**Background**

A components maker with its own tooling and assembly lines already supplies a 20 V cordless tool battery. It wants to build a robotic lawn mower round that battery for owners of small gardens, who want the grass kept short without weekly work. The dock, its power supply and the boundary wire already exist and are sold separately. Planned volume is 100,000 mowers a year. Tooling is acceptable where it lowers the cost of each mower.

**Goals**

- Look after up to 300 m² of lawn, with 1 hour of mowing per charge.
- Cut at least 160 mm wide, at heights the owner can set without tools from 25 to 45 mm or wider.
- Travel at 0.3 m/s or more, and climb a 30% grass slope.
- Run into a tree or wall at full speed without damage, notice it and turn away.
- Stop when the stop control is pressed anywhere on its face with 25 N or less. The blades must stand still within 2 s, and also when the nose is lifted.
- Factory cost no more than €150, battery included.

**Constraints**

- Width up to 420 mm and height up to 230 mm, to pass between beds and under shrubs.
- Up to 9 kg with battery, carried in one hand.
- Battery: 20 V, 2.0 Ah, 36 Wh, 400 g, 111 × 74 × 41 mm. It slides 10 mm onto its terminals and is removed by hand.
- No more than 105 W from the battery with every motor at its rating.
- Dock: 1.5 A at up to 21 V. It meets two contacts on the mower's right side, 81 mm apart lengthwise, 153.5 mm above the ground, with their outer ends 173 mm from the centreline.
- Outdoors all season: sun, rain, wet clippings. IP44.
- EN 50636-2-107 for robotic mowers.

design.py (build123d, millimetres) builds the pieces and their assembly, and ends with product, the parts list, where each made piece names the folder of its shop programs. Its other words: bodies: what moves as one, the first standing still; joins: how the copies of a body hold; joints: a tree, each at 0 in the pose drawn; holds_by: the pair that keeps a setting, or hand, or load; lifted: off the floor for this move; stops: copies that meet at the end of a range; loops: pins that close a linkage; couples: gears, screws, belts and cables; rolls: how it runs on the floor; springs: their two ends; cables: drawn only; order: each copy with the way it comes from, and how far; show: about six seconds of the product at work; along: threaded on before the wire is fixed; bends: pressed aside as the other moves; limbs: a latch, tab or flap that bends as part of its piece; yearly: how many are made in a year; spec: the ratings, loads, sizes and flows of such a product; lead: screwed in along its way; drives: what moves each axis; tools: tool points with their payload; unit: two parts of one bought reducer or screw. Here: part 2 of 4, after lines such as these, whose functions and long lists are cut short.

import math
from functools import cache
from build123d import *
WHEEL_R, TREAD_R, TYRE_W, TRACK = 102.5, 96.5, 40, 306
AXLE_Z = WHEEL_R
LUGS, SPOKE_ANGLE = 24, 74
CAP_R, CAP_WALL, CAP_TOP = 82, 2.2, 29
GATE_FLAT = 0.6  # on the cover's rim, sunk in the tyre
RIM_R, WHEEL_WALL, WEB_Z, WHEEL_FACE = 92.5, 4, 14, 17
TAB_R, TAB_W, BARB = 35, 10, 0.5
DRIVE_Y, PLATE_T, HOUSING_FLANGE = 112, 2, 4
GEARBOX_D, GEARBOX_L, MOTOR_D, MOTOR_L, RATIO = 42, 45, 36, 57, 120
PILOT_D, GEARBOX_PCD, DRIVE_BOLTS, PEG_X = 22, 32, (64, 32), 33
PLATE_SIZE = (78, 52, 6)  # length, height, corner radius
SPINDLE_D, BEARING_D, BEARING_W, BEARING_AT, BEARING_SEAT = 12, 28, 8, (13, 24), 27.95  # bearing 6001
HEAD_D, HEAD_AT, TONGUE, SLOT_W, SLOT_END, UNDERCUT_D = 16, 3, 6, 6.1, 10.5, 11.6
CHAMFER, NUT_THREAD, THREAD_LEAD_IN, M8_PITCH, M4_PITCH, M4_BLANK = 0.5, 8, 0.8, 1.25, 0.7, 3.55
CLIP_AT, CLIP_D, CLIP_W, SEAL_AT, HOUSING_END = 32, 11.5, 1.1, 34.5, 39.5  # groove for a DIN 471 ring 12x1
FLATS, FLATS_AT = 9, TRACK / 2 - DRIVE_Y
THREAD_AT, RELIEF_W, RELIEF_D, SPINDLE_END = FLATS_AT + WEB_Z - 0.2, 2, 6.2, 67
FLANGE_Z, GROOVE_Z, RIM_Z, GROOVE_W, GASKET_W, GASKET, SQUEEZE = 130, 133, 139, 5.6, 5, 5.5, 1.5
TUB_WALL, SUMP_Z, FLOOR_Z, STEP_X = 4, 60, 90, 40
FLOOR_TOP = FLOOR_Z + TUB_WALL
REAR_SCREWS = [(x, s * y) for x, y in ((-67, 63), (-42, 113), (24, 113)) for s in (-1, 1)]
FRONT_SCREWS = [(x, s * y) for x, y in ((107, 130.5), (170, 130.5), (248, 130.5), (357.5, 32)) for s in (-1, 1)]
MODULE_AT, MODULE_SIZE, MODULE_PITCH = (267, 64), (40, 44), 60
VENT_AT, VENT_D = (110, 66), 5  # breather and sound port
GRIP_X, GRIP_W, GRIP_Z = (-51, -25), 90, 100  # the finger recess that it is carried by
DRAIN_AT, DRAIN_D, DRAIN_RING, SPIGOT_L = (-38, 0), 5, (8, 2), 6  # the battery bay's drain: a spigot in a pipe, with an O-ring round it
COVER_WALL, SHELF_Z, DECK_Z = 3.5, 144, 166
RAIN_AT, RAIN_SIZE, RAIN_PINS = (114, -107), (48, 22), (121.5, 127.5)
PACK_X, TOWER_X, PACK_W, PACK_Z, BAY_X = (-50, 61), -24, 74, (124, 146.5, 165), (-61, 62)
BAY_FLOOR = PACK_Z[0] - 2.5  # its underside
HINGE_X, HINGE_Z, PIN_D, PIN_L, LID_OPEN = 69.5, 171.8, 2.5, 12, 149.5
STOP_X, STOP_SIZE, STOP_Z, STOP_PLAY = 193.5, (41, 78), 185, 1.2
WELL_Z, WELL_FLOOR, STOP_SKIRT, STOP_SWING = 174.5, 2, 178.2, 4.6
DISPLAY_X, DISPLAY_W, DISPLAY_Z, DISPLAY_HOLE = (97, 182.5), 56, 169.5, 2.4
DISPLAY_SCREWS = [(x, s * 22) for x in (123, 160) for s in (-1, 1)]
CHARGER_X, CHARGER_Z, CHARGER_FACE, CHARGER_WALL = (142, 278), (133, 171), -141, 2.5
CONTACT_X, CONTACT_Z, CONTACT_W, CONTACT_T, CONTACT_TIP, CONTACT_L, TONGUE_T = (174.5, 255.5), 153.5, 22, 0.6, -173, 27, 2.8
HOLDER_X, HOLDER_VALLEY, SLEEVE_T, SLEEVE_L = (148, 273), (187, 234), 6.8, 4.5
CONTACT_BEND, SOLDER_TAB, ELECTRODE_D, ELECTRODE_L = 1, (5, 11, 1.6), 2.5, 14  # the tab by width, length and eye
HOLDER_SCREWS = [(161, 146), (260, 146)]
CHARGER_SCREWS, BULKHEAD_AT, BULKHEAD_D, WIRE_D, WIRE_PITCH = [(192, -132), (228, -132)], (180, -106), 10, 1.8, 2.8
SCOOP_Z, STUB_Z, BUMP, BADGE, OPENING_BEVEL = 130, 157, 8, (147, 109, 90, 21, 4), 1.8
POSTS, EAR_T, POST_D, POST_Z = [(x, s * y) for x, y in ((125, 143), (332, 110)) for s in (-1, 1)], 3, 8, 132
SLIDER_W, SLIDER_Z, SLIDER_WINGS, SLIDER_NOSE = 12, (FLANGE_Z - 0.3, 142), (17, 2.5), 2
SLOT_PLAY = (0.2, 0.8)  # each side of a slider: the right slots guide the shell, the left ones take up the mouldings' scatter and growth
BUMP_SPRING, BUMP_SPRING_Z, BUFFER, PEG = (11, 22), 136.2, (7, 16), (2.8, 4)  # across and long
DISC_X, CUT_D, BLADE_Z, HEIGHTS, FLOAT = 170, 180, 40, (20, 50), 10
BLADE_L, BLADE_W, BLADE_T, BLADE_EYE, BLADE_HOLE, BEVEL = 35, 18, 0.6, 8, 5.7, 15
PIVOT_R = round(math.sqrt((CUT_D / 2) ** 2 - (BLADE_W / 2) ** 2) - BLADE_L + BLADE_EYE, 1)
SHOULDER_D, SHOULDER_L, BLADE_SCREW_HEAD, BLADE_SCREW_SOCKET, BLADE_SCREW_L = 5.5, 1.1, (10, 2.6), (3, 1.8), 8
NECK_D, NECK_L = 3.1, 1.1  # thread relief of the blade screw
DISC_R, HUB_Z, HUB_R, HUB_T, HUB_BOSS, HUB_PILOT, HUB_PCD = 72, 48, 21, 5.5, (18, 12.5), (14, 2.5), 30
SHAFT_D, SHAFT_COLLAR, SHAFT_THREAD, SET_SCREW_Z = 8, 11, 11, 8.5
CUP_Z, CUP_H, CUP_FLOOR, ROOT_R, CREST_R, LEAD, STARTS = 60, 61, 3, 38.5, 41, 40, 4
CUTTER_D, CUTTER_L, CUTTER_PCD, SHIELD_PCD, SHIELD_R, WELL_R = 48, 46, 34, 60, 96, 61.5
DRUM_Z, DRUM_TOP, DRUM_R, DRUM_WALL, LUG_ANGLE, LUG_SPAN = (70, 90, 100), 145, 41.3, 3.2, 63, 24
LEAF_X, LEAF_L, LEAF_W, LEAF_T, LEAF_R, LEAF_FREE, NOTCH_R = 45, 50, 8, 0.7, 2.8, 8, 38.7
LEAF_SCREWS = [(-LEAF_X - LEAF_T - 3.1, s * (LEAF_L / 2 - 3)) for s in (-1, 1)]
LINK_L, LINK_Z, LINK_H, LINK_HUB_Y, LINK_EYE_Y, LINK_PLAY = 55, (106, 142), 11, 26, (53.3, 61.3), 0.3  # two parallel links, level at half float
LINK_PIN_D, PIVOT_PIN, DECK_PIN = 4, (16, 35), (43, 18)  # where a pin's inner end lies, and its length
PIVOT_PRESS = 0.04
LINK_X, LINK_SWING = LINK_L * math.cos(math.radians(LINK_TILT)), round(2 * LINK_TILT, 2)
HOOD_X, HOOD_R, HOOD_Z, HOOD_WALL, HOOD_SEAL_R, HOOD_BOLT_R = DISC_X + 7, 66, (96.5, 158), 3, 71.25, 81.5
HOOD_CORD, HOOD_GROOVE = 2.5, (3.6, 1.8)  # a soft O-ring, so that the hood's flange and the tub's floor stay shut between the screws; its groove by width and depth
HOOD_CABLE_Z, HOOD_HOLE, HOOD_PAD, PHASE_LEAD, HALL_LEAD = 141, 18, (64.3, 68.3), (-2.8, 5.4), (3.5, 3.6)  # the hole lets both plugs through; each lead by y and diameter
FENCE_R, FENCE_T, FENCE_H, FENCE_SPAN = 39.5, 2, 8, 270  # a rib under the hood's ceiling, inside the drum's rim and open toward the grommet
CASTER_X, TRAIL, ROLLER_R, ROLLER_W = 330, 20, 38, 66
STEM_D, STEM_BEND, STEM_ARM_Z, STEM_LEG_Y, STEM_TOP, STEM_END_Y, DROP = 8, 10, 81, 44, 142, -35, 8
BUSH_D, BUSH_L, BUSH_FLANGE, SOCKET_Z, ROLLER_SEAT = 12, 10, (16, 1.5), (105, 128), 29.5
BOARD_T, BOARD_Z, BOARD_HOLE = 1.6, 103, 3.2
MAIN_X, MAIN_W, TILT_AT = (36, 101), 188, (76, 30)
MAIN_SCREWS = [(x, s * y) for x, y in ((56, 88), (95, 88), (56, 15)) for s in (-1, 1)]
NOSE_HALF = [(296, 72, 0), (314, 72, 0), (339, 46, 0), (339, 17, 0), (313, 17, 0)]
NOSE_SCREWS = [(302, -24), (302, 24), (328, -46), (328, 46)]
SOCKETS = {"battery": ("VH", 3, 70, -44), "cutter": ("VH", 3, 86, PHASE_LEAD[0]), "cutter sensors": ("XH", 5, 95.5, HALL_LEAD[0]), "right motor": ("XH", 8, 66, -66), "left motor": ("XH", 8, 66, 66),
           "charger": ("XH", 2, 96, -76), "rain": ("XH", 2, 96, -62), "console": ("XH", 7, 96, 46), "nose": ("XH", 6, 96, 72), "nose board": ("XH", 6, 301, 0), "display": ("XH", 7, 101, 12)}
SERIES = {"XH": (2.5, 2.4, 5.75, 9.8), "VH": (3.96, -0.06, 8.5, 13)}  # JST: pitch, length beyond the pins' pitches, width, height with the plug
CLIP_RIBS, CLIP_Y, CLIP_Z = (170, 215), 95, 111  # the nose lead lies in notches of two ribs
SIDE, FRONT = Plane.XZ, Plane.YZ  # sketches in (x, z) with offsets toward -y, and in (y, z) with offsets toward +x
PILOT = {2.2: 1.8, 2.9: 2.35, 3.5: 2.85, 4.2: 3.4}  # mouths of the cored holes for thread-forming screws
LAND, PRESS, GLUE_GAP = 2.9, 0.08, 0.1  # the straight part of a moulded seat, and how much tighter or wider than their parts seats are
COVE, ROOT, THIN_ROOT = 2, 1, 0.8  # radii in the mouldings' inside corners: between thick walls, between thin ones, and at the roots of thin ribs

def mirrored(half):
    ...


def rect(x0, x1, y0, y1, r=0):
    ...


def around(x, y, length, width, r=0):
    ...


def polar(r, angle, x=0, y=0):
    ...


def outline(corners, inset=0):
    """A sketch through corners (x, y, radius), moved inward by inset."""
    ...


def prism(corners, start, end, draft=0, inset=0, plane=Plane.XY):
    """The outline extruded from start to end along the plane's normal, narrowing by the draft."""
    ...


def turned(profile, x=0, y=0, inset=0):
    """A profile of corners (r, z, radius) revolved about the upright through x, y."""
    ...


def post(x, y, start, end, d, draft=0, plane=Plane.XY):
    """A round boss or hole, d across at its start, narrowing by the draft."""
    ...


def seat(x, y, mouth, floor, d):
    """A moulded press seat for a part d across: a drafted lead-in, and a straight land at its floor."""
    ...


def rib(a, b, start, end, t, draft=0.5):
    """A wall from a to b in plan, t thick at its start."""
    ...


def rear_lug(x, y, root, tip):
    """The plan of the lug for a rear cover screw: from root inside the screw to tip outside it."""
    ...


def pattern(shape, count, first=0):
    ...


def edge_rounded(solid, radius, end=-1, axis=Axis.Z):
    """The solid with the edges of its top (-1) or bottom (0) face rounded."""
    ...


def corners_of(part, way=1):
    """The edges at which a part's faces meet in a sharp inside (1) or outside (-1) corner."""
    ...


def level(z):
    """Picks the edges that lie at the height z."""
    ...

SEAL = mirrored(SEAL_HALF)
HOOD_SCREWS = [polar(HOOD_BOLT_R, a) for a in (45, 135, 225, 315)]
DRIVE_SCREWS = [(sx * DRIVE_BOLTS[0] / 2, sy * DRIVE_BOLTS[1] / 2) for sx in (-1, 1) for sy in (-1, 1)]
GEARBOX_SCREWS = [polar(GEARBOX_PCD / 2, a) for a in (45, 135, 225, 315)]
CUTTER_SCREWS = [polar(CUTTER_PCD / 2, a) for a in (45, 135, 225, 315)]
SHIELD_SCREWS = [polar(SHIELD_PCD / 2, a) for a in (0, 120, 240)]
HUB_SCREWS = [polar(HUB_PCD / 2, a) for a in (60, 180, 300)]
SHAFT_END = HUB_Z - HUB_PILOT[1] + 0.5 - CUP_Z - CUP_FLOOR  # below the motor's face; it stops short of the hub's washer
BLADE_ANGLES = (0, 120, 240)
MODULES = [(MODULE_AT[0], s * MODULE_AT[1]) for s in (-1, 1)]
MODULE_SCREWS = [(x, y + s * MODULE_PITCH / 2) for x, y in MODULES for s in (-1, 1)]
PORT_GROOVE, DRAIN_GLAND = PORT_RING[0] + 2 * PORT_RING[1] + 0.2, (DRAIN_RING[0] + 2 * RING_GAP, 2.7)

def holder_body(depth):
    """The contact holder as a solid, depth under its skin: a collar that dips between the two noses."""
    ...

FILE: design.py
@cache
def make_contact_holder():
    face, tip, z, outer = -CHARGER_FACE, -CONTACT_TIP, CONTACT_Z, TONGUE_T / 2 + CONTACT_T
    with BuildPart() as holder:
        add(holder_body(0))
        add(holder_body(2), mode=Mode.SUBTRACT)
        for x in CONTACT_X:
            # the tongue, and the sleeve that leaves a trapezoid of its contact bare
            rear, root = x - CONTACT_W / 2, -face - 21 - SLEEVE_L
            sleeve = [(x - 22, -face), (x + 14, -face), (x + 14, root), (rear + 6.5, root), (rear - 0.3, -tip), (x - 22, -tip)]
            add(prism(around(x - 0.5, z, CONTACT_W + 1, TONGUE_T), face + 20, tip - CONTACT_T - 1, 0.6, plane=SIDE))
            add(prism(around(x - 4, z, CONTACT_W + 11, SLEEVE_T, 1), face + 20, tip, 0.6, plane=SIDE) & prism(sleeve, z - 5, z + 5))
        add([prism(rect(x - 18.7, x - CONTACT_W / 2 - 2, z - 1.5, z + 1.5, 1), face + 18, tip - 2, 0.6, plane=SIDE) for x in CONTACT_X], mode=Mode.SUBTRACT)
        add([post(x, at, face + 20, face, 6.2, 0.6, SIDE) & holder_body(1) for x, at in HOLDER_SCREWS])
        add([post(x, at, face - 1, face + 11, PILOT[2.9], 0.6, plane=SIDE) for x, at in HOLDER_SCREWS], mode=Mode.SUBTRACT)
        add([prism(around(x, z + s * (outer - CONTACT_T / 2), CONTACT_W + GLUE_GAP, CONTACT_T + GLUE_GAP), face + 18, tip, -0.55, plane=SIDE) for x in CONTACT_X for s in (-1, 1)], mode=Mode.SUBTRACT)
        add([prism(around(x, z, CONTACT_W + 0.6, 2 * outer), tip - CONTACT_T - 1, tip + 1, -1, plane=SIDE) for x in CONTACT_X], mode=Mode.SUBTRACT)
    return holder.part


def make_charging_contact():
    """A U of strip; its back lies on z = 0 and its legs point up. One leg ends in a solder tab."""
    with BuildPart() as contact:
        half, bend, (width, length, eye) = TONGUE_T / 2 + CONTACT_T, CONTACT_BEND, SOLDER_TAB
        add(prism([(-half, 0, bend + CONTACT_T), (half, 0, bend + CONTACT_T), (half, CONTACT_L, 0), (-half, CONTACT_L, 0)], -CONTACT_W / 2, CONTACT_W / 2, plane=SIDE))
        add(prism([(CONTACT_T - half, CONTACT_T, bend), (half - CONTACT_T, CONTACT_T, bend), (half - CONTACT_T, 40, 0), (CONTACT_T - half, 40, 0)], -20, 20, plane=SIDE), mode=Mode.SUBTRACT)
        add(prism(rect(half - CONTACT_T, half, -width / 2, width / 2), CONTACT_L, CONTACT_L + length))
        add(post(0, CONTACT_L + length - width / 2, 0, half + 1, eye, plane=FRONT), mode=Mode.SUBTRACT)
    return contact.part


ELECTRODE = [(0, -ELECTRODE_L), (1, -ELECTRODE_L), (ELECTRODE_D / 2, 0.5 - ELECTRODE_L), (ELECTRODE_D / 2, 0), (1.8, 0), (1.8, 1.4), (1.1, 2.4), (0, 2.4)]


def make_rain_electrode():
    with BuildPart() as pin:
        add(turned(ELECTRODE))
    return pin.part


HINGE_PIN = [(0, 0), (PIN_D / 2 - 0.3, 0), (PIN_D / 2, 0.5), (PIN_D / 2, PIN_L), (0, PIN_L)]


def make_hinge_pin():
    # knurled at one end, where it is pressed into the lid
    with BuildPart() as pin:
        add(turned(HINGE_PIN))
    return pin.part


# ---------------------------------------------------------------- wheels

def wheel_body(depth):
    """The wheel's rim and web as a solid, depth under their outer skin."""
    rim, face = RIM_R - depth, WHEEL_FACE - depth
    return turned([(0, -TYRE_W / 2 - depth, 0), (rim, -TYRE_W / 2 - depth, 0), (rim - 0.35, face, 4.5 - depth), (76, face, 0), (56, WEB_Z - depth, 0), (0, WEB_Z - depth, 0)])


@cache
def make_wheel():
    under = WEB_Z - WHEEL_WALL
    with BuildPart() as ribs:
        add(pattern(rib((8, 0), (RIM_R - 2, 0), WHEEL_FACE, -TYRE_W / 2 + 2, 2.8), 8, 22.5) + pattern(rib((57, 0), (RIM_R - 2, 0), WHEEL_FACE, -TYRE_W / 2 + 2, 2.8), 8))
        add(turned([(55.6, WHEEL_FACE), (58.4, WHEEL_FACE), (58.1, -12), (55.9, -12)]))
        add(turned([(0, 0.5), (22, 0.5), (80, -TYRE_W / 2 + 1), (0, -TYRE_W / 2)]), mode=Mode.SUBTRACT)
        add(wheel_body(WHEEL_WALL / 2), mode=Mode.INTERSECT)
    with BuildPart() as wheel:
        add(wheel_body(0))
        add(wheel_body(WHEEL_WALL), mode=Mode.SUBTRACT)
        add([ribs.part, post(0, 0, WEB_Z - 1, 0, 19.4, 0.5)])  # ribs and hub
        add(post(0, 0, -1, WEB_Z + 1, SPINDLE_D + 0.1) & prism(around(0, 0, 20, FLATS + 0.1), -1, WEB_Z + 1), mode=Mode.SUBTRACT)
        add(pattern(prism(rect(TAB_R - 3.8, TAB_R, -TAB_W / 2 - 0.3, TAB_W / 2 + 0.3), under - 1, WEB_Z + 1), 4), mode=Mode.SUBTRACT)
    return wheel.part


def lug(way):
    """One lug with its low pad, on the outer (1) or inner (-1) row."""
    def section(z, high, thin):
        root, t = TREAD_R - 1.5, 1.25 - thin
        return Wire.make_polygon([(root, -t - 2.4, z), (high, -t, z), (high, t, z), (TREAD_R + 0.9 - thin, t + 1.7, z), (TREAD_R + 0.6 - thin, t + 6.2, z), (root, t + 6.8, z)])
    return Solid.make_loft([section(0, WHEEL_R, 0), section(way * (TYRE_W / 2 - 2.5), WHEEL_R - 0.3, 0.2), section(way * (TYRE_W / 2 - 0.01), WHEEL_R - 2, 0.3)], ruled=True)


@cache
def make_tyre():
    half = TYRE_W / 2
    with BuildPart() as tyre:
        add(turned([(RIM_R - 2, -half, 0), (TREAD_R - 0.4, -half, 0), (TREAD_R, 0, 0), (TREAD_R - 0.4, half, 0), (CAP_R + 0.5, half, 0), (CAP_R + 0.3, WHEEL_FACE - 1, 0)]))
        add(wheel_body(0), mode=Mode.SUBTRACT)
        add(pattern(lug(1), LUGS) + pattern(lug(-1), LUGS, 180 / LUGS))
    return tyre.part


@cache
def hubcap_body(depth):
    """The wheel cover as a solid, depth under its skin: a shallow cone with three pairs of spokes between six pockets."""
    d, foot = depth, 8 - depth
    face = [(0, foot), (0, CAP_TOP - d), (33.5 - d / 2, CAP_TOP - d), (35.5 - d / 2, CAP_TOP - 1.5 - d), (44, CAP_TOP - 1.5 - d), (74, 22.4 - d), (CAP_R - 1 - d / 2, 20.4 - d), (CAP_R - d, 19.2 - d), (CAP_R - d + 0.2, foot)]
    with BuildPart() as pockets:
        add(turned([(44.2, 32), (46, 17.5), (71.3, 21.6), (73, 32)], inset=-d))
        add([s for side in (-1, 1) for s in pattern(rib((36, side * 14.3), (78, side * 17.4), 12, 35, 9.2 - 2 * d, 5), 3)], mode=Mode.SUBTRACT)
    with BuildPart() as body:
        add(turned(face))
        add(pockets.part, mode=Mode.SUBTRACT)
        if not depth:
            fillet(corners_of(body.part).filter_by(lambda e: e.center().Z < CAP_TOP - 2), THIN_ROOT)
    return body.part


@cache
def make_wheel_cover():
    under = WEB_Z - WHEEL_WALL
    tab = [(TAB_R - 2.2, CAP_TOP - 2), (TAB_R - 2, under - 4), (TAB_R - 0.9, under - 4), (TAB_R + BARB, under - 1.1), (TAB_R + BARB, under - BARB - 0.05), (TAB_R - 0.1, under + 0.05), (TAB_R - 0.1, WEB_Z), (TAB_R + 0.7, WEB_Z), (TAB_R + 0.8, CAP_TOP - 2)]
    with BuildPart() as cover:
        add(hubcap_body(0))
        add([hubcap_body(CAP_WALL), turned([(0, 0), (0, 15), (50, 15), (76, WHEEL_FACE), (90, WHEEL_FACE), (90, 0)])], mode=Mode.SUBTRACT)
        fillet(corners_of(cover.part).filter_by(level(CAP_TOP - 1.5 - CAP_WALL)).filter_by(lambda e: math.hypot((e @ 0.5).X, (e @ 0.5).Y) > TAB_R + 5), ROOT)
        add(pattern(prism(tab, -TAB_W / 2, TAB_W / 2, plane=SIDE), 4))  # snap tabs, ramped both ways so that the cover prises off
        add(prism(rect(CAP_R - GATE_FLAT, CAP_R + 2, -20, 20), WHEEL_FACE - 1, CAP_TOP, -1), mode=Mode.SUBTRACT)  # keeps the gate's vestige off the tyre
    return cover.part


def roller_body(depth):
    half = ROLLER_W / 2
    with BuildPart() as body:
        with BuildSketch(SIDE):
            with BuildLine():
                ThreePointArc((ROLLER_R - depth, -depth), (ROLLER_R - 3.2 - depth, 16 - depth / 2), (ROLLER_R - 13 - depth / 2, half - depth))
                Polyline((ROLLER_R - 13 - depth / 2, half - depth), (10.5 + depth, half - depth), (10 + depth, ROLLER_SEAT - depth), (0, ROLLER_SEAT - depth), (0, -depth), (ROLLER_R - depth, -depth))
            make_face()
        revolve(axis=Axis.Z)
    return body.part


@cache
def make_roller_half():
    with BuildPart() as half:
        add(roller_body(0))
        add(roller_body(2.8), mode=Mode.SUBTRACT)
        # hub, and ribs whose toes centre the other half
        add([post(0, 0, ROLLER_SEAT - 1, 0, 17.6, 0.7), *pattern(rib((7, 0), (ROLLER_R, 0), ROLLER_W / 2, 0, 2.2) & roller_body(1.4), 3, 30)])
        add(pattern(rib((29, 0), (ROLLER_R - 3.25, 0), 1, -2.5, 1.6, 3), 3, 30))
        add([seat(0, 0, ROLLER_SEAT, ROLLER_SEAT - BUSH_L, BUSH_D), post(0, 0, -1, ROLLER_SEAT - BUSH_L, BUSH_D - 0.4, 0.7)], mode=Mode.SUBTRACT)
    return half.part


# ---------------------------------------------------------------- tub

@cache
def tub_body(depth):
    """The tub below its flange as a solid, depth under its outer skin."""
    floor = [(-110, 160, 0), (-110, 125, 0), (-50, SUMP_Z, 25), (STEP_X, SUMP_Z, 8), (STEP_X + 8, FLOOR_Z, 6), (380, FLOOR_Z, 0), (380, 160, 0)]
    with BuildPart() as body:
        add(prism(SEAL, FLANGE_Z + 4 * depth, 50, 1.5, GROOVE_W / 2 + depth * 0.9))
        add(prism(floor, -140, 140, inset=depth, plane=SIDE), mode=Mode.INTERSECT)
        fillet(corners_of(body.part, -1).filter_by_position(Axis.Z, SUMP_Z - 1, AXLE_Z), TUB_WALL + COVE - depth)
        # the cutting unit's well, the grip, the caster's recess and the module bays
        add(edge_rounded(post(DISC_X, 0, FLOOR_Z + 5, FLOOR_Z - 5 + depth, 2 * (WELL_R - depth), 3), ROOT + (TUB_WALL - depth) / 2, 0))
        recess = prism([(CASTER_X - 10.5, -10.5, 10), (380, -10.5), (380, 10.5), (CASTER_X - 10.5, 10.5, 10)], FLOOR_Z - 1, SOCKET_Z[0] + depth * 0.85, 2, -depth * 0.85)
        grip = prism(rect(*GRIP_X, -GRIP_W / 2, GRIP_W / 2, 12), SUMP_Z - 1, GRIP_Z + depth * 0.9, 1.5, -depth * 0.9)
        bays = [prism(around(x, y, *MODULE_SIZE, 5), FLOOR_Z - 1, FLOOR_Z + 16 + depth * 0.8, 2, -depth * 0.8) for x, y in MODULES]
        add([recess, *(edge_rounded(room, COVE + depth * 0.8) for room in (grip, *bays))], mode=Mode.SUBTRACT)
        fillet(corners_of(body.part, -1).filter_by(lambda e: e.center().X < 0 and e.center().Z < AXLE_Z), TUB_WALL + ROOT - depth)
        fillet((corners_of(body.part) + corners_of(body.part, -1)).filter_by(level(FLOOR_Z + depth)).filter_by_position(Axis.X, 0, CASTER_X - 30), ROOT)
    return body.part


def axle_plane(side):
    """A wheel drive's frame: z outward from the gearbox face; side is -1 on the right."""
    return Plane((0, side * DRIVE_Y, AXLE_Z), x_dir=(1, 0, 0), z_dir=(0, side, 0))


def gearbox_hole(side):
    return post(0, 0, 1, -18, GEARBOX_D + 0.8, 0.6, axle_plane(side))


def spring_foot(x):
    return x - SLIDER_W / 2 - BUMP_SPRING[1]


def spring_seat(x, y):
    """The buttressed wall that a bumper spring stands on, and the peg for the rubber buffer inside it."""
    foot, (side, length), out = spring_foot(x), PEG, y + math.copysign(3, y)
    return [prism(around(foot - 1.5, y, 3, SLIDER_W), FLANGE_Z + 1, SLIDER_Z[1], 0.5), rib((foot - 9, out), (foot - 1, out), FLANGE_Z + 1, RIM_Z, 2.4),
            prism(rect(foot - 1, foot + length, y - side / 2, y + side / 2, 1), BUMP_SPRING_Z - side / 2, BUMP_SPRING_Z + side / 2)]


@cache
def make_tub():
    half, ear = GROOVE_W / 2, FLANGE_Z + EAR_T
    with BuildPart() as sump_ribs:
        add([rib((x, -125), (x, 125), SUMP_Z, 80 if x < 0 else 78, 2.6) for x in (DRAIN_AT[0], 28)] + [rib((GRIP_X[1], y), (STEP_X + 5, y), SUMP_Z, FLOOR_Z, 2.8) for y in (-32, 32)])
        add(post(0, AXLE_Z, -60, 60, MOTOR_D + 0.6, plane=SIDE), mode=Mode.SUBTRACT)
        add(tub_body(TUB_WALL / 2), mode=Mode.INTERSECT)
    with BuildPart() as floor_ribs:
        add([rib((46, y), (240, y), FLOOR_Z, FLOOR_Z + 10, 2.4) for y in (-80, 80)] + [rib((x, s * 79), (x, s * 125), FLOOR_Z, FLOOR_Z + 24, 2.4) for x in (125, *CLIP_RIBS) for s in (-1, 1)])
        add(tub_body(TUB_WALL / 2), mode=Mode.INTERSECT)
    with BuildPart() as tub:
        add([tub_body(0), prism(SEAL, FLANGE_Z, RIM_Z, 1, -half - 2.8)])
        add([tub_body(TUB_WALL), prism(SEAL, RIM_Z + 1, GROOVE_Z, 1, -half - 0.1) - prism(SEAL, GROOVE_Z - 1, RIM_Z + 2, 1, half)], mode=Mode.SUBTRACT)
        fillet(corners_of(tub.part).filter_by(level(FLANGE_Z)), ROOT)
        fillet(corners_of(tub.part).filter_by(level(GROOVE_Z)), ROOT / 2)
        # the cutting unit's seal land, the caster's socket, and bosses for the hood, the boards and the module covers
        parts = [turned([(HOOD_SEAL_R - 4, FLOOR_TOP - 1), (HOOD_SEAL_R + 4, FLOOR_TOP - 1), (HOOD_SEAL_R + 3.8, HOOD_Z[0]), (HOOD_SEAL_R - 3.8, HOOD_Z[0])], HOOD_X)]
        parts += [post(CASTER_X, 0, SOCKET_Z[0] + 1, SOCKET_Z[1], 18.6, 0.5), *(post(HOOD_X + x, y, FLOOR_Z + 1, end, 8.6, 1) for x, y in HOOD_SCREWS for end in (HOOD_Z[0], FLOOR_Z - 6))]
        parts += [post(x, y, FLOOR_TOP - 1, BOARD_Z, 6.4, 1) for x, y in MAIN_SCREWS + NOSE_SCREWS] + [post(x, y, FLOOR_TOP - 1, FLOOR_Z + 11, 7.4, 1) for x, y in MODULE_SCREWS]
        # pads and bosses for the wheel drives
        for side in (-1, 1):
            parts += [post(0, 0, -12.5, 0, GEARBOX_D + 9, 0.5, axle_plane(side)), *(post(x, z, -12.5, 0, 9, 0.5, axle_plane(side)) for x, z in DRIVE_SCREWS)]
        # the pipe that drains the battery bay through the sealed room
        parts += [post(*DRAIN_AT, GRIP_Z + 1, BAY_FLOOR - 0.2, DRAIN_GLAND[0] + 4.6, 0.5)]
        add([sump_ribs.part, *parts])
        fillet(corners_of(tub.part), THIN_ROOT)
        add(floor_ribs.part)
        fillet(corners_of(tub.part).filter_by(lambda e: abs(e.center().Y) > 85 or e.center().Z < FLOOR_TOP + 1), ROOT)
        # the guards beside the disc
        guard = Solid.revolve(SIDE.location * outline([(SHIELD_R + 5, FLOOR_Z + 1), (SHIELD_R + 8, FLOOR_Z + 1), (SHIELD_R + 7.4, SUMP_Z), (SHIELD_R + 5.6, SUMP_Z)]), 80, Axis.Z)
        add([guard.rotate(Axis.Z, a).moved(Pos(DISC_X, 0)) for a in (58, -138)])
        fillet(corners_of(tub.part).filter_by(level(FLOOR_Z)).filter_by(GeomType.CIRCLE), ROOT)
        # screw lugs, and ears for the shell
        parts = [prism(rear_lug(x, y, 5, 4.4), FLANGE_Z, RIM_Z, 1) for x, y in REAR_SCREWS]
        parts += [post(x, y, FLANGE_Z, RIM_Z, 9.2, 1) for x, y in FRONT_SCREWS]
        for x, y in POSTS:
            s = math.copysign(1, y)
            corners = [(104, 127), (107, 154, 4), (134.5, 154, 4), (136.5, 127)] if x < DISC_X else [(285, 118), (294, 121.5, 3), (343, 121.5, 6), (343, 64)]
            parts.append(prism([(c[0], s * c[1], *c[2:]) for c in corners], FLANGE_Z, ear, 1))
        # the cutting unit's rests, and the caster socket's web
        parts += [post(DISC_X, s * (LINK_EYE_Y[0] - 3), FLOOR_Z - 4, DRUM_Z[1], 8, 1) for s in (-1, 1)]
        parts += [rib((CASTER_X + 8, 0), (CASTER_X + 15, 0), SOCKET_Z[0] + 1, SOCKET_Z[1] - 9, 2.6)]
        add(parts)
        fillet(corners_of(tub.part).filter_by(level(ear)).filter_by(lambda e: e.length > 20), ROOT)
        holes = [post(x, y, RIM_Z + 1, FLANGE_Z - 1, PILOT[4.2], 0.6) for x, y in REAR_SCREWS] + [post(x, y, RIM_Z + 1, FLANGE_Z - 1, 4.7, 0.6) for x, y in FRONT_SCREWS]
        for x, y in POSTS:
            back = x - SLIDER_W / 2 - BUMP if x < DISC_X else spring_foot(x)
            wide = SLIDER_W / 2 + (SLOT_PLAY[0] if y < 0 else SLOT_PLAY[1])
            holes.append(prism(rect(back, x + SLIDER_W / 2, y - wide, y + wide), FLANGE_Z - 1, ear + 1))
        for side in (-1, 1):
            holes += [gearbox_hole(side), post(0, 0, -1.55, 1, GEARBOX_D + 5.6, plane=axle_plane(side))]
            holes += [post(x, z, 1, -11.5, PILOT[4.2], 0.6, plane=axle_plane(side)) for x, z in DRIVE_SCREWS]
        inner, outer, floor = HOOD_SEAL_R - HOOD_GROOVE[0] / 2, HOOD_SEAL_R + HOOD_GROOVE[0] / 2, HOOD_Z[0] - HOOD_GROOVE[1]
        holes += [post(DISC_X, 0, 80, FLOOR_TOP, 2 * (DRUM_R + DRUM_WALL + 1.2)), turned([(inner - 0.1, HOOD_Z[0] + 1), (inner, floor), (outer, floor), (outer + 0.1, HOOD_Z[0] + 1)], HOOD_X)]
        holes += [post(HOOD_X + x, y, HOOD_Z[0] + 1, FLOOR_Z - 4, PILOT[4.2], 0.6) for x, y in HOOD_SCREWS]
        holes += [seat(CASTER_X, 0, z, z + way * BUSH_L, BUSH_D) for z, way in zip(SOCKET_Z, (1, -1))] + [post(CASTER_X, 0, SOCKET_Z[1], SOCKET_Z[0], BUSH_D - 0.6, 0.6)]
        holes += [post(x, y, BOARD_Z + 1, FLOOR_TOP, PILOT[2.9], 0.6) for x, y in MAIN_SCREWS + NOSE_SCREWS]
        holes += [post(x, y, FLOOR_Z - 1, FLOOR_Z + 9, PILOT[3.5], 0.6) for x, y in MODULE_SCREWS]
        holes += [post(*DRAIN_AT, GRIP_Z - 1, BAY_FLOOR, DRAIN_RING[0] + 0.9, 0.55), post(*DRAIN_AT, BAY_FLOOR, BAY_FLOOR - DRAIN_GLAND[1], DRAIN_GLAND[0])]
        holes += [prism(around(x, CLIP_Y, 6, 4.4), CLIP_Z + 4, CLIP_Z - 2.1, 1) for x in CLIP_RIBS]
        add([*holes, post(*VENT_AT, FLOOR_TOP, FLOOR_Z - 1, VENT_D, 1)], mode=Mode.SUBTRACT)
        add([part for x, y in POSTS[2:] for part in spring_seat(x, y)])
    return tub.part


def make_main_gasket():
    # closed-cell silicone sponge, squeezed by a quarter; its 0.45 N a mm bow the cover 0.2 between the rear screws, and 0.4 after creep
    with BuildPart() as gasket:
        add(prism(SEAL, 0, GASKET, inset=-GASKET_W / 2))
        add(prism(SEAL, -1, GASKET + 1, inset=GASKET_W / 2), mode=Mode.SUBTRACT)
    return gasket.part


def make_module_cover():
    # closes a bay for an optional module; z = 0 lies on the tub
    with BuildPart() as cover:
        add(prism(around(0, 0, MODULE_SIZE[0] + 8, MODULE_PITCH + 11, 9), 0, -2.5, 1.5))
        add(prism(around(0, 0, *MODULE_SIZE, 5), 0, 4, 3, 0.3) - prism(around(0, 0, *MODULE_SIZE, 5), 5, 0, 1, 2))
        add([post(0, s * MODULE_PITCH / 2, -3, 1, 3.9) for s in (-1, 1)], mode=Mode.SUBTRACT)
    return cover.part


# ---------------------------------------------------------------- wheel drives

def make_motor_plate():
    with BuildPart() as plate:
        add(prism(around(0, 0, *PLATE_SIZE), 0, PLATE_T))
        add([post(x, y, -1, 3, d) for x, y, d in plate_holes()], mode=Mode.SUBTRACT)
    return plate.part


def plate_holes():
    return [(0, 0, PILOT_D + 0.1), *((x, y, 4.4) for x, y in GEARBOX_SCREWS), *((x, y, 4.5) for x, y in DRIVE_SCREWS), *((s * PEG_X, 0, 4.1) for s in (-1, 1))]


@cache
def make_axle_housing():
    """Its two bearing seats are bored after moulding."""
    r, top, shoulder = BEARING_D / 2, PLATE_T + HOUSING_FLANGE, BEARING_AT[0] + BEARING_W
    recess = turned([(0, 0), (23.3, 0), (23.3, PLATE_T + 1.55), (20.6, PLATE_T + 1.55), (20.5, top - 1), (r - 0.5, 12), (0, 12)])
    bore = [post(0, 0, 10, shoulder, BEARING_SEAT), post(0, 0, HOUSING_END, BEARING_AT[1], BEARING_SEAT), post(0, 0, HOUSING_END, HOUSING_END - 1, BEARING_D + 1, 30)]
    bore += [post(0, 0, z, (shoulder + BEARING_AT[1]) / 2, BEARING_D - 3.4, 1) for z in (shoulder, BEARING_AT[1])]
    with BuildPart() as housing:
        add(prism(around(0, 0, *PLATE_SIZE), PLATE_T, top, 1))
        add(turned([(0, top), (24.6, top), (r + 3.6, 13, COVE), (r + 3.2, HOUSING_END), (0, HOUSING_END)]))
        fillet(corners_of(housing.part), COVE)
        add(rib((-38, 0), (38, 0), top - 1, top + 17, 2.8, 1) & prism([(-37, top - 1), (37, top - 1), (37, top + 1), (15, top + 16), (-15, top + 16), (-37, top + 1)], -2, 2, plane=SIDE))
        fillet(corners_of(housing.part).filter_by(lambda e: abs(e.center().Y) > 0.5 and e.length > 1.2), ROOT)
        add([post(s * PEG_X, 0, PLATE_T + 0.5, 0.2, 4, 2) for s in (-1, 1)])
        add([recess, *bore, *(post(x, y, top + 1, 0, 4.7, 1) for x, y in DRIVE_SCREWS)], mode=Mode.SUBTRACT)
    return housing.part


def make_spindle():
    r, c, m, neck = SPINDLE_D / 2, CHAMFER, NUT_THREAD / 2, BEARING_AT[0] + CLIP_W
    profile = [(0, HEAD_AT), (HEAD_D / 2 - c, HEAD_AT), (HEAD_D / 2, HEAD_AT + c), (HEAD_D / 2, BEARING_AT[0]), (UNDERCUT_D / 2, BEARING_AT[0]), (UNDERCUT_D / 2, neck), (r, neck),
               (r, CLIP_AT), (CLIP_D / 2, CLIP_AT), (CLIP_D / 2, CLIP_AT + CLIP_W), (r, CLIP_AT + CLIP_W),
               (r, THREAD_AT - c), (r - c, THREAD_AT), (RELIEF_D / 2, THREAD_AT), (RELIEF_D / 2, THREAD_AT + RELIEF_W), (m, THREAD_AT + RELIEF_W), (m, SPINDLE_END - THREAD_LEAD_IN), (m - THREAD_LEAD_IN, SPINDLE_END), (0, SPINDLE_END)]
    with BuildPart() as spindle:
        add(turned(profile))
        add(prism(around(0, 0, 20, SLOT_W), 0, SLOT_END), mode=Mode.SUBTRACT)
        add([prism(around(0, s * (FLATS / 2 + 2), 20, 4), FLATS_AT, THREAD_AT) for s in (-1, 1)], mode=Mode.SUBTRACT)
    return spindle.part


def make_gearbox():
    """Ring gear and front flange of the bought gearmotor."""
    with BuildPart() as case:
        r = GEARBOX_D / 2
        add(turned([(3, -GEARBOX_L), (r - 1, -GEARBOX_L), (r, 1 - GEARBOX_L), (r, 0), (PILOT_D / 2, 0), (PILOT_D / 2, PLATE_T), (5.05, PLATE_T), (5.05, -10), (17.5, -10), (17.5, 3 - GEARBOX_L), (3, 3 - GEARBOX_L)]))
        add([post(x, y, -8, 0, 4) for x, y in GEARBOX_SCREWS], mode=Mode.SUBTRACT)
    return case.part


def make_gearbox_output():
    # the output shaft with its driving tongue; the three planetary stages turn with it
    with BuildPart() as output:
        add([post(0, 0, -40.5, -10.5, 14), post(0, 0, -11, SLOT_END - 0.5, 10)])
        for z in (-41, -31, -21):
            add([post(0, 0, z + 7.5, z + 10, 32), *(post(*polar(10.8, a), z + 0.5, z + 8, 12.6) for a in (0, 120, 240))])
        add([post(0, 0, -42, -34, 7.6), *(prism(around(0, s * (TONGUE / 2 + 2), 20, 4), PLATE_T + 0.5, SLOT_END) for s in (-1, 1))], mode=Mode.SUBTRACT)
    return output.part

def make_wheel_stator():
    with BuildPart() as stator:
        r, end = MOTOR_D / 2, -GEARBOX_L - MOTOR_L
        add(turned([(0, end), (r - 1, end), (r, end + 1), (r, -GEARBOX_L), (2.05, -GEARBOX_L), (2.05, -GEARBOX_L - 6), (9.5, -GEARBOX_L - 6), (9.5, end + 12), (2.05, end + 12), (2.05, end + 4), (0, end + 4)]))
    return stator.part


def make_wheel_rotor():
    with BuildPart() as rotor:
        end = -GEARBOX_L - MOTOR_L
        add([post(0, 0, end + 4.2, -40, 4), post(0, 0, end + 12.2, -GEARBOX_L - 6.2, 18), post(0, 0, -41, -34.5, 7)])
    return rotor.part


# ---------------------------------------------------------------- cutting unit

def helical(section, start, z, turn):
    """A section of corners (r, z) swept along the height thread from the angle start at the height z."""
    path = Edge.make_helix(LEAD, LEAD * turn / 360, CREST_R)
    return Solid.sweep(SIDE.location * outline(section), path, is_frenet=True).rotate(Axis.Z, start).moved(Pos(0, 0, z))


@cache
def make_motor_cup():
    """Carries the cutting motor; its four-start thread sets the height, and a notch clicks at each quarter turn."""
    top, inner = CUP_Z + CUP_H, ROOT_R - 2.2
    first = DRUM_Z[1] + LEAD / STARTS / 2 - LEAD * (LUG_ANGLE + 45) / 360 - LEAD / 4
    section = [(ROOT_R - 0.5, -2.45), (CREST_R, -1), (CREST_R, 1), (ROOT_R - 0.5, 2.45)]
    thread = [helical(section, -45 + 90 * k, first, 400) for k in range(STARTS)]
    stop_x, stop_z = (ROOT_R + 0.4) * math.cos(math.radians(LUG_ANGLE + LUG_SPAN / 2)), DRUM_Z[1] + BLADE_Z - HEIGHTS[0]
    with BuildPart() as cup:
        add([post(0, 0, CUP_Z, top, 2 * ROOT_R), *thread])
        add(pattern(prism(rect(stop_x - 3.5, stop_x - 0.03, ROOT_R - 2, ROOT_R + 1), stop_z - 3.5, stop_z + 7), STARTS))
        add(pattern(prism([(NOTCH_R, 0), (NOTCH_R + 4, -4), (NOTCH_R + 4, 4)], CUP_Z, top + 1), STARTS), mode=Mode.SUBTRACT)
        add(edge_rounded(post(0, 0, top + 1, CUP_Z + CUP_FLOOR, 2 * inner, 0.5), ROOT, 0), mode=Mode.SUBTRACT)
        add([post(x, y, CUP_Z + 1, CUP_Z + 13, 7.4, 1) for x, y in SHIELD_SCREWS])
        fillet(corners_of(cup.part).filter_by(level(CUP_Z + CUP_FLOOR)), ROOT)
        add([post(0, 0, CUP_Z - 1, CUP_Z + 4, PILOT_D + 0.1), *(post(x, y, CUP_Z - 1, CUP_Z + 4, 4.4) for x, y in CUTTER_SCREWS), *(post(x, y, CUP_Z - 1, CUP_Z + 11, PILOT[3.5], 0.6) for x, y in SHIELD_SCREWS)], mode=Mode.SUBTRACT)
    return cup.part


def deck_pin_holes(end, sides=(-1, 1)):
    return [post(0, z - FLOAT / 2, -s * DECK_PIN[0], -s * end, LINK_PIN_D - PRESS, plane=SIDE) for s in sides for z in LINK_Z]


@cache
def make_height_drum():
    """The nut of the height thread; it hangs on the two links, rests on the tub by two feet, and carries the detent spring."""
    low, mid, top = DRUM_Z
    outer, face, pins = DRUM_R + DRUM_WALL, LINK_EYE_Y[0] - LINK_PLAY, [z - FLOAT / 2 for z in LINK_Z]
    section = [(ROOT_R + 0.4, -2.7), (DRUM_R + 0.5, -4.1), (DRUM_R + 0.5, 4.1), (ROOT_R + 0.4, 2.7)]
    with BuildPart() as drum:
        add(turned([(DRUM_R + 0.2, low), (outer - 0.2, low), (outer, mid), (outer - 0.5, DRUM_TOP), (DRUM_R + 0.5, DRUM_TOP), (DRUM_R, mid)]))
        add(prism([(-60, top), (-30, top), (-14, DRUM_TOP + 1), (-60, DRUM_TOP + 1)], -60, 60, plane=SIDE), mode=Mode.SUBTRACT)
        add(pattern(helical(section, LUG_ANGLE - LUG_SPAN / 2, mid - LEAD * LUG_SPAN / 720, LUG_SPAN), STARTS))
        for s in (-1, 1):
            root = s * (DRUM_R + 1)
            add([post(0, z, root, s * face, 10, 1, SIDE) for z in pins] + [prism(rect(-1.5, 1.5, mid + 1, pins[1]), root, s * (face - 0.5), 1, plane=SIDE)])
            add(prism(rect(-5, 5, mid - 1, mid + 3), root, s * face, 1, plane=SIDE) & prism(rect(-6, 6, -60, 60), mid, top))
        fillet(corners_of(drum.part).filter_by(lambda e: abs(e.center().X) < 6 and abs((e @ 0.5).Y) < outer + 0.1), ROOT)
        # each end of the spring lies on a ledge, between a screw boss and a lip
        for x, y in LEAF_SCREWS:
            s, end = math.copysign(1, y), LEAF_L / 2 + 0.3
            ledge = [(x, end - 7), (x, end + 2.2), (2.4 - LEAF_X, end + 2.2), (2.4 - LEAF_X, end - 7)]
            wall = [(x - 1, end - 1.8), (x - 1, end + 2.2), (-33, end + 2.2), (-34.5, end), (2.4 - LEAF_X, end), (2.4 - LEAF_X, end - 2.3), (0.8 - LEAF_X, end - 2.3), (0.8 - LEAF_X, end), (-LEAF_X - 0.8, end), (-LEAF_X - 0.8, end - 1.8)]
            add([post(x, y, mid, top, 6.2, 0.6), prism([(u, s * v) for u, v in ledge], mid, top - LEAF_W, 1), prism([(u, s * v) for u, v in wall], mid, top, 0.6)])
        cuts = [prism(rect(-LEAF_X - 2, -38, -8, 8), top + 1, top - LEAF_W, 1), *deck_pin_holes(face + 1)]
        add(cuts + [post(x, y, top + 1, mid - 1, PILOT[2.9], 0.6) for x, y in LEAF_SCREWS], mode=Mode.SUBTRACT)
    return drum.part


def link_bores(s):
    """The bores on one side of a link: in its hub, and in its eye."""
    return [post(0, 0, -s * LINK_HUB_Y, 0, LINK_PIN_D + 0.3, 0.5, SIDE), post(-LINK_L, 0, -s * LINK_EYE_Y[1], -s * (LINK_EYE_Y[0] - 1), LINK_PIN_D + 0.2, plane=SIDE)]


@cache
def make_deck_link():
    """A fork round the drum; it swings about y, and trails, so that a bump ahead lifts it."""
    (inner, outer), hub = LINK_EYE_Y, LINK_HUB_Y
    web = [(-1, hub - 0.5, 0), (-7.5, hub - 0.5, 1), (-7.5, 34, 4), (-33, outer - 0.8, 8), (-LINK_L, outer - 0.8, 0), (-LINK_L, inner + 0.8, 0), (-45, inner + 0.8, 2), (-41, 40, 0)]
    arm = [(-1, hub - 1, 0), (-7.5, hub - 1, 2), (-37, outer - 2, 6), (-LINK_L, outer - 2, 0), (-LINK_L, inner + 2, 0), (-38.8, inner + 2, 2), (-9.3, hub - 5, 6), (-1, hub - 5, 0)]
    with BuildPart() as link:
        for way in (-1, 1):
            add(prism(mirrored(web), 0, way * 1.5))
            add([prism([(x, s * y, r) for x, y, r in arm], 0, way * (LINK_H / 2 - 0.7), 1) for s in (-1, 1)])
        add(post(-LINK_L, 0, -2, 2, 2 * (DRUM_R + DRUM_WALL + 2)), mode=Mode.SUBTRACT)
        add([post(0, 0, -hub, hub, LINK_H - 1, plane=SIDE), *(post(-LINK_L, 0, s * inner, s * outer, LINK_H, plane=SIDE) for s in (-1, 1))])
        add([bore for s in (-1, 1) for bore in link_bores(s)], mode=Mode.SUBTRACT)
    return link.part


def leaf_depth():
    """How far the corner of the detent spring's vee stands from its flat: 0.2 into the notch."""
    return LEAF_X - NOTCH_R + 0.2 * math.sqrt(2)


def make_detent_spring():
    """The flat's cup side lies on z = 0, and the vee points down. Bent LEAF_FREE further than it sits, it presses with 19 N and holds 1.3 N m."""
    deep, half, shift = leaf_depth(), LEAF_L / 2, LEAF_T * math.tan(math.radians(22.5))
    near = [(-half, 0, 0), (-deep, 0, LEAF_R), (0, -deep, LEAF_R + LEAF_T), (deep, 0, LEAF_R), (half, 0, 0)]
    far = [(half, LEAF_T, 0), (deep - shift, LEAF_T, LEAF_R + LEAF_T), (0, LEAF_T * math.sqrt(2) - deep, LEAF_R), (shift - deep, LEAF_T, LEAF_R + LEAF_T), (-half, LEAF_T, 0)]
    with BuildPart() as leaf:
        add(prism(near + far, -LEAF_W / 2, LEAF_W / 2, plane=SIDE))
    return leaf.part


def hood_body(depth):
    return edge_rounded(post(0, 0, HOOD_Z[0] - depth, HOOD_Z[1] - depth, 2 * (HOOD_R + HOOD_WALL - depth), 1), HOOD_WALL + COVE - depth)


def pivot_pin_holes(sides=(-1, 1)):
    return [post(DISC_X + LINK_X - HOOD_X, z, -s * (LINK_HUB_Y - 1), -s * HOOD_R, LINK_PIN_D - PIVOT_PRESS, plane=SIDE) for s in sides for z in LINK_Z]


@cache
def make_cutter_hood():
    """Seals the cutting unit off from the electronics, carries the links and stops the float. The pressed pins shut their own holes."""
    foot, ceiling, x, (near, far), bolt = HOOD_Z[0], HOOD_Z[1] - HOOD_WALL, DISC_X + LINK_X - HOOD_X, HOOD_PAD, HOOD_BOLT_R + 5.5
    cheek, root = LINK_HUB_Y + LINK_PLAY + 1.9, HOOD_R + HOOD_WALL
    with BuildPart() as hood:
        add([hood_body(0), post(0, 0, foot, foot + 3, 2 * HOOD_SEAL_R + 9, 2), *pattern(prism([(root, -9, 0), (bolt, -5, 4), (bolt, 5, 4), (root, 9, 0)], foot, foot + 3, 2), 4, 45)])
        fillet(corners_of(hood.part).filter_by(level(foot + 3)), HOOD_WALL / 2)
        add([post(x, z, s * 35, s * sum(PIVOT_PIN), 9.4, 1, SIDE) for s in (-1, 1) for z in LINK_Z] + [post(0, HOOD_CABLE_Z, -near, -far, HOOD_HOLE + 6, 2, FRONT)])
        add(hood_body(HOOD_WALL), mode=Mode.SUBTRACT)
        inside = [rib((x - 5.5, s * cheek), (HOOD_R, s * cheek), ceiling + 1, LINK_Z[0] - 5.5, 3.8) for s in (-1, 1)]
        inside += [prism(rect(-root, 0.15 - near, -13, 13), ceiling + 1, HOOD_CABLE_Z - HOOD_HOLE / 2 - 3, 0.6)]
        add([part & hood_body(HOOD_WALL / 2) for part in inside])
        fillet(corners_of(hood.part).filter_by(lambda e: abs(abs(e.center().Y) - cheek) < 3 and e.center().X > 0 and e.center().Z > LINK_Z[0]), ROOT)
        # the fence keeps the loops of the motor's leads off the drum's rim, which rises against the ceiling
        with BuildSketch(Plane((DISC_X - HOOD_X, 0, ceiling))):
            SlotArc(Edge.make_three_point_arc(*(polar(FENCE_R, s * FENCE_SPAN / 2) for s in (-1, 0, 1))), FENCE_T)
        extrude(amount=-FENCE_H, taper=1)
        fillet(hood.edges(Select.LAST).filter_by(level(ceiling)), THIN_ROOT)
        add([*pivot_pin_holes(), post(0, HOOD_CABLE_Z, -far - 1, 1 - near, HOOD_HOLE, plane=FRONT), *(post(x, y, foot - 1, foot + 4, 4.6) for x, y in HOOD_SCREWS)], mode=Mode.SUBTRACT)
    return hood.part


def shield_body(depth):
    return turned([(0, CUP_Z - depth, 0), (47, CUP_Z - depth, 10), (SHIELD_R - 3 - depth * 0.7, CUP_Z - 5 - depth, 7 - depth), (SHIELD_R - depth, BLADE_Z + 3 - depth, 0), (0, BLADE_Z + 3 - depth, 0)])


@cache
def make_blade_shield():
    """Covers the disc; it is turned by its ribbed rim to set the height."""
    with BuildPart() as shield:
        add(shield_body(0))
        add(pattern(post(SHIELD_R - 1.8, 0, BLADE_Z + 3, BLADE_Z + 11, 5, 8), 24))
        add(shield_body(2.8), mode=Mode.SUBTRACT)
        add(turned([(35.8, CUP_Z - 2), (38.2, CUP_Z - 2), (38, HUB_Z + 2), (36, HUB_Z + 2)]))
        add([post(0, 0, 50, CUP_Z + 1, 2 * HUB_R + 3), *(post(x, y, CUP_Z - 4, CUP_Z + 1, 3.9) for x, y in SHIELD_SCREWS)], mode=Mode.SUBTRACT)
    return shield.part


def disc_profile():
    low = BLADE_Z + 2
    return [(HUB_PILOT[0] / 2 + 0.05, HUB_Z - 3), (22, HUB_Z - 3), (32, low), (DISC_R - 2, low), (DISC_R, low + 2), (DISC_R - 0.08, low + 7), (DISC_R - 2.4, low + 7), (DISC_R - 2.6, low + 3),
            (42.2, low + 3), (42, HUB_Z + 5), (40.2, HUB_Z + 5), (40, low + 3), (32.5, low + 3), (22.5, HUB_Z), (HUB_PILOT[0] / 2 + CHAMFER, HUB_Z), (HUB_PILOT[0] / 2 + 0.05, HUB_Z - CHAMFER)]


@cache
def make_blade_disc():
    face = BLADE_Z - BLADE_T / 2 + SHOULDER_L
    pivots = [polar(PIVOT_R, a) for a in BLADE_ANGLES]
    with BuildPart() as disc:
        add(turned(disc_profile()))
        add([post(x, y, BLADE_Z + 3, end, 10.6, 2) for x, y in pivots for end in (face, face + 9)])
        add([post(x, y, face - 1, face + 10, 5) for x, y in pivots] + [post(x, y, HUB_Z - 4, HUB_Z + 1, 4.4) for x, y in HUB_SCREWS], mode=Mode.SUBTRACT)
    return disc.part


def make_disc_hub():
    """z = 0 is the face that the disc is screwed to."""
    (boss, top), (pilot, low), c = HUB_BOSS, HUB_PILOT, CHAMFER
    with BuildPart() as hub:
        add(turned([(SHAFT_D / 2, -low), (pilot / 2 - c, -low), (pilot / 2, c - low), (pilot / 2, 0), (HUB_R, 0), (HUB_R, HUB_T), (boss / 2, HUB_T), (boss / 2, top - c), (boss / 2 - c, top), (SHAFT_D / 2 + c, top), (SHAFT_D / 2, top - c)]))
        add([*(post(x, y, -1, HUB_T + 1, 4) for x, y in HUB_SCREWS), post(0, SET_SCREW_Z, 0, boss, 4, plane=FRONT)], mode=Mode.SUBTRACT)
    return hub.part


def make_blade():
    """Its eye is the origin; both long edges are ground."""
    run = BLADE_T / math.tan(math.radians(BEVEL))
    with BuildPart() as blade:
        add(prism([(-BLADE_W / 2, 0), (BLADE_W / 2, 0), (BLADE_W / 2 - run, BLADE_T), (run - BLADE_W / 2, BLADE_T)], -BLADE_EYE, BLADE_L - BLADE_EYE, plane=FRONT))
        add(post(0, 0, -1, 1, BLADE_HOLE), mode=Mode.SUBTRACT)
    return blade.part


def blade_screw_profile(shank):
    (d, h), tip = BLADE_SCREW_HEAD, -SHOULDER_L - BLADE_SCREW_L
    return [(0, tip), (shank / 2, tip), (shank / 2, -SHOULDER_L), (SHOULDER_D / 2, -SHOULDER_L), (SHOULDER_D / 2, 0), (d / 2, 0), (d / 2, 1.2), (d / 2 - 1.5, h), (0, h)]


def make_blade_screw():
    """M4 shoulder screw; z = 0 is the face that carries the blade."""
    crown, (flats, depth) = BLADE_SCREW_HEAD[1], BLADE_SCREW_SOCKET
    with BuildPart() as screw:
        add([turned(blade_screw_profile(NECK_D)), post(0, 0, -SHOULDER_L - NECK_L, -SHOULDER_L - BLADE_SCREW_L, 4)])
        add(hexagon(flats, crown, crown - depth), mode=Mode.SUBTRACT)
    return screw.part


def make_cutter_stator():
    """z = 0 is its mounting face."""
    r, shaft = CUTTER_D / 2, SHAFT_D / 2 + 0.05
    with BuildPart() as stator:
        add(turned([(shaft, -2), (PILOT_D / 2, -2), (PILOT_D / 2, 0), (r, 0), (r, CUTTER_L - 2), (r - 2, CUTTER_L), (0, CUTTER_L), (0, CUTTER_L - 2), (shaft, CUTTER_L - 2), (shaft, CUTTER_L - 9), (12.5, CUTTER_L - 9), (12.5, 8), (shaft, 8)]))
        add([post(0, 0, -2, 1.2, SHAFT_COLLAR + 0.4), *(post(x, y, 0, 7, 4) for x, y in CUTTER_SCREWS)], mode=Mode.SUBTRACT)
    return stator.part


def make_cutter_rotor():
    """An M4 screw in the shaft's end draws the hub up against the collar; the set screw on the flat takes the torque."""
    with BuildPart() as rotor:
        add([post(0, 0, SHAFT_END, CUTTER_L - 2.2, SHAFT_D), post(0, 0, HUB_Z + HUB_BOSS[1] - CUP_Z - CUP_FLOOR, 1, SHAFT_COLLAR), post(0, 0, 8.2, CUTTER_L - 9.2, 24)])
        add([prism(rect(SHAFT_D / 2 - 0.5, 6, -5, 5), SHAFT_END, -4), post(0, 0, SHAFT_END, SHAFT_END + SHAFT_THREAD, 4)], mode=Mode.SUBTRACT)
    return rotor.part


# ---------------------------------------------------------------- caster

def stem_corners():
    return [(0, 0, STEM_TOP), (0, 0, STEM_ARM_Z), (-TRAIL, STEM_LEG_Y, STEM_ARM_Z), (-TRAIL, STEM_LEG_Y, ROLLER_R), (-TRAIL, STEM_END_Y, ROLLER_R)]


def make_caster_stem():
    # one rod is the swivel stem, the arm and the roller's axle
    with BuildPart() as stem:
        with BuildLine() as path:
            FilletPolyline(*stem_corners(), radius=STEM_BEND)
        with BuildSketch(Plane.XY.offset(STEM_TOP)):
            Circle(STEM_D / 2)
        sweep(path=path.wire())
    return stem.part


def make_caster_bush():
    # a bought flanged plain bearing; z = 0 is the underside of its flange
    bore, r, (d, t) = STEM_D / 2 + 0.06, BUSH_D / 2, BUSH_FLANGE
    with BuildPart() as bush:
        add(turned([(bore, -BUSH_L), (r - 0.4, -BUSH_L), (r, 0.8 - BUSH_L), (r, 0), (d / 2, 0), (d / 2, t), (bore + 0.4, t), (bore, t - 0.4)]))
    return bush.part


# ---------------------------------------------------------------- boards and springs

def board(corners, screws, sockets=(), hole=BOARD_HOLE):
    with BuildPart() as plate:
        add(prism(corners, 0, BOARD_T))
        add([post(x, y, -1, 2, hole) for x, y in screws], mode=Mode.SUBTRACT)
        for series, ways, x, y in sockets:
            add([post(x, y + (k - (ways - 1) / 2) * SERIES[series][0], -1, 2, 1.7) for k in range(ways)], mode=Mode.SUBTRACT)
    return plate.part


MAIN_OUTLINE = rect(*MAIN_X, -MAIN_W / 2, MAIN_W / 2)
DISPLAY_OUTLINE = rect(*DISPLAY_X, -DISPLAY_W / 2, DISPLAY_W / 2)
NOSE_OUTLINE = mirrored(NOSE_HALF)


def make_main_board():
    return board(MAIN_OUTLINE, MAIN_SCREWS, [SOCKETS["battery"], SOCKETS["cutter"]])


def make_display_board():
    return board(DISPLAY_OUTLINE, DISPLAY_SCREWS, hole=DISPLAY_HOLE)


def make_nose_board():
    return board(NOSE_OUTLINE, NOSE_SCREWS)


def ring(outer, bore, length):
    with BuildPart() as part:
        add(turned([(bore / 2, 0), (outer / 2, 0), (outer / 2, length), (bore / 2, length)]))
    return part.part


STOP_SPRING = dict(wire=0.5, outer=7, active_coils=5, free_length=13.5, fitted_length=STOP_Z - 2 - WELL_Z)
BUMPER_SPRING = dict(wire=1, outer=BUMP_SPRING[0], active_coils=7, free_length=26, fitted_length=BUMP_SPRING[1])


def coil(spring):
    return ring(spring["outer"], spring["outer"] - 2 * spring["wire"], spring["fitted_length"])


def make_stop_spring():
    return coil(STOP_SPRING)


def make_bumper_spring():
    return coil(BUMPER_SPRING)


# ---------------------------------------------------------------- bought parts

def solid_of(*shapes, less=()):
    with BuildPart() as part:
        add(list(shapes))
        if less:
            add(list(less), mode=Mode.SUBTRACT)
    return part.part


@cache
def tapping(d, length):
    r, h = d * 0.95, d * 0.83
    head = turned([(0, -length), (d / 10, -length), (d / 2, 0.8 * d - length), (d / 2, 0), (r, 0), (r, h * 0.58), (r * 0.65, h), (0, h)])
    return solid_of(head, less=[prism(around(0, 0, d, d / 5), h, h / 2), prism(around(0, 0, d / 5, d), h, h / 2)])


def hexagon(flats, start, end):
    return prism([polar(flats / math.sqrt(3), a) for a in range(0, 360, 60)], start, end)


@cache
def button_screw(length):
    """ISO 7380, M4."""
    return solid_of(turned([(0, -length), (1.55, -length), (2, 0.48 - length), (2, 0), (3.8, 0), (3.8, 0.33), (3.45, 0.88), (1.7, 2.2), (0, 2.2)]), less=[hexagon(2.5, 0.9, 2.2)])


def o_ring(bore, cord):
    return solid_of(Solid.make_torus((bore + cord) / 2, cord / 2))


def grommet(hole, wall, *bores):
    """z = 0 is the middle of the wall. Each bore (x, d) is drawn as its lead stretches it."""
    w, r = wall / 2, hole / 2 + 0.7
    return solid_of(turned([(0, -w - 1.3), (r, -w - 1.3), (r + 0.4, -w), (r, -w), (r, w), (r + 1.2, w), (r + 1.2, w + 1.3), (0, w + 1.3)]), less=[post(x, 0, -w - 2, w + 2, d) for x, d in bores])


def circlip():
    """DIN 471, 12x1: pliers spread it by its two eyes, and it goes on along the shaft."""
    r = CLIP_D / 2
    lugs = prism(rect(r - 1, r + 3, -3.4, 3.4), 0, 1) & post(0, 0, 0, 1, 17.2)
    return solid_of(post(-0.4, 0, 0, 1, CLIP_D + 2.8), lugs, less=[post(0, 0, -1, 2, CLIP_D), prism(rect(0, 10, -0.5, 0.5), -1, 2), *(post(r + 1.2, y, -1, 2, 1.7) for y in (-1.9, 1.9))])


def dowel(length):
    r = LINK_PIN_D / 2
    return solid_of(turned([(0, 0), (r - 0.4, 0), (r, 0.4), (r, length - 0.4), (r - 0.4, length), (0, length)]))


def buffer():
    return solid_of(edge_rounded(post(0, 0, 0, BUFFER[1], BUFFER[0]), 1), less=[post(0, 0, 0, PEG[1], PEG[0])])


def bulkhead_socket():
    """Keyed, and pushed into the wall by its own rubber collar; z = 0 is the middle of the wall."""
    return solid_of(grommet(BULKHEAD_D, COVER_WALL), prism(around(0, 0, 6, 7.4, 1), 0, 8), prism(rect(0, 3.8, -1, 1), 0, 8))


def angled_plug():
    return solid_of(prism(rect(-5, 8, -5.2, 5.2, 2), 3.05, 12), less=[prism(around(0, 0, 6, 7.4, 1), 0, 8), prism(rect(0, 3.8, -1, 1), 0, 8)])


def rain_plug():
    """Two sprung receptacles that push onto the electrodes; z = 0 lies at their tips."""
    pitch = RAIN_PINS[1] - RAIN_PINS[0]
    return solid_of(prism(around(0, 0, pitch + 5.5, 5.5, 1), -2, 7.5), less=[post(s * pitch / 2, 0, 0, 8, ELECTRODE_D) for s in (-1, 1)])


def vent_plug():
    # z = 0 lies on the tub's floor, and its lip springs out below; drawn solid, without the bore and membrane that pass air and sound
    r, under = VENT_D / 2 + 0.3, -TUB_WALL
    return solid_of(turned([(0, under - 2), (r - 0.6, under - 2), (r + 0.4, under), (r, under), (r, 0), (5, 0), (5, 2), (0, 2)]))


def plugged_socket(series, ways):
    """A keyed JST board socket with its plug in it."""
    pitch, ends, width, high = SERIES[series]
    length = pitch * ways + ends
    return solid_of(prism(around(0, 0, width, length), 0, high - 2.8), prism(around(0, 0, width - 1.6, length - 1.6), 0, high), prism(rect(0, width / 2, -1, 1), 0, high))


def make_battery():
    """Tool pack: a block of five cells under a tower with rails, release button and sprung contacts."""
    (x0, x1), (z0, z1, z2) = PACK_X, PACK_Z
    grooves = [prism(rect(0, x1 + 1, s * 24.5, s * 31), z1 + 3.8, z1 + 8.2) for s in (-1, 1)] + [prism(rect(x1 - 10, x1 + 1, y - 0.5, y + 0.5), z1 + 3, z1 + 12) for y in (-12, -4, 4, 12)]
    return solid_of(edge_rounded(prism(rect(x0, x1, -PACK_W / 2, PACK_W / 2, 6), z0, z1), 2), prism(rect(TOWER_X, x1, -29, 29, 4), z1, z2, 2), prism(around(TOWER_X, 0, 10, 28, 3), z1, z2 - 5), less=grooves)
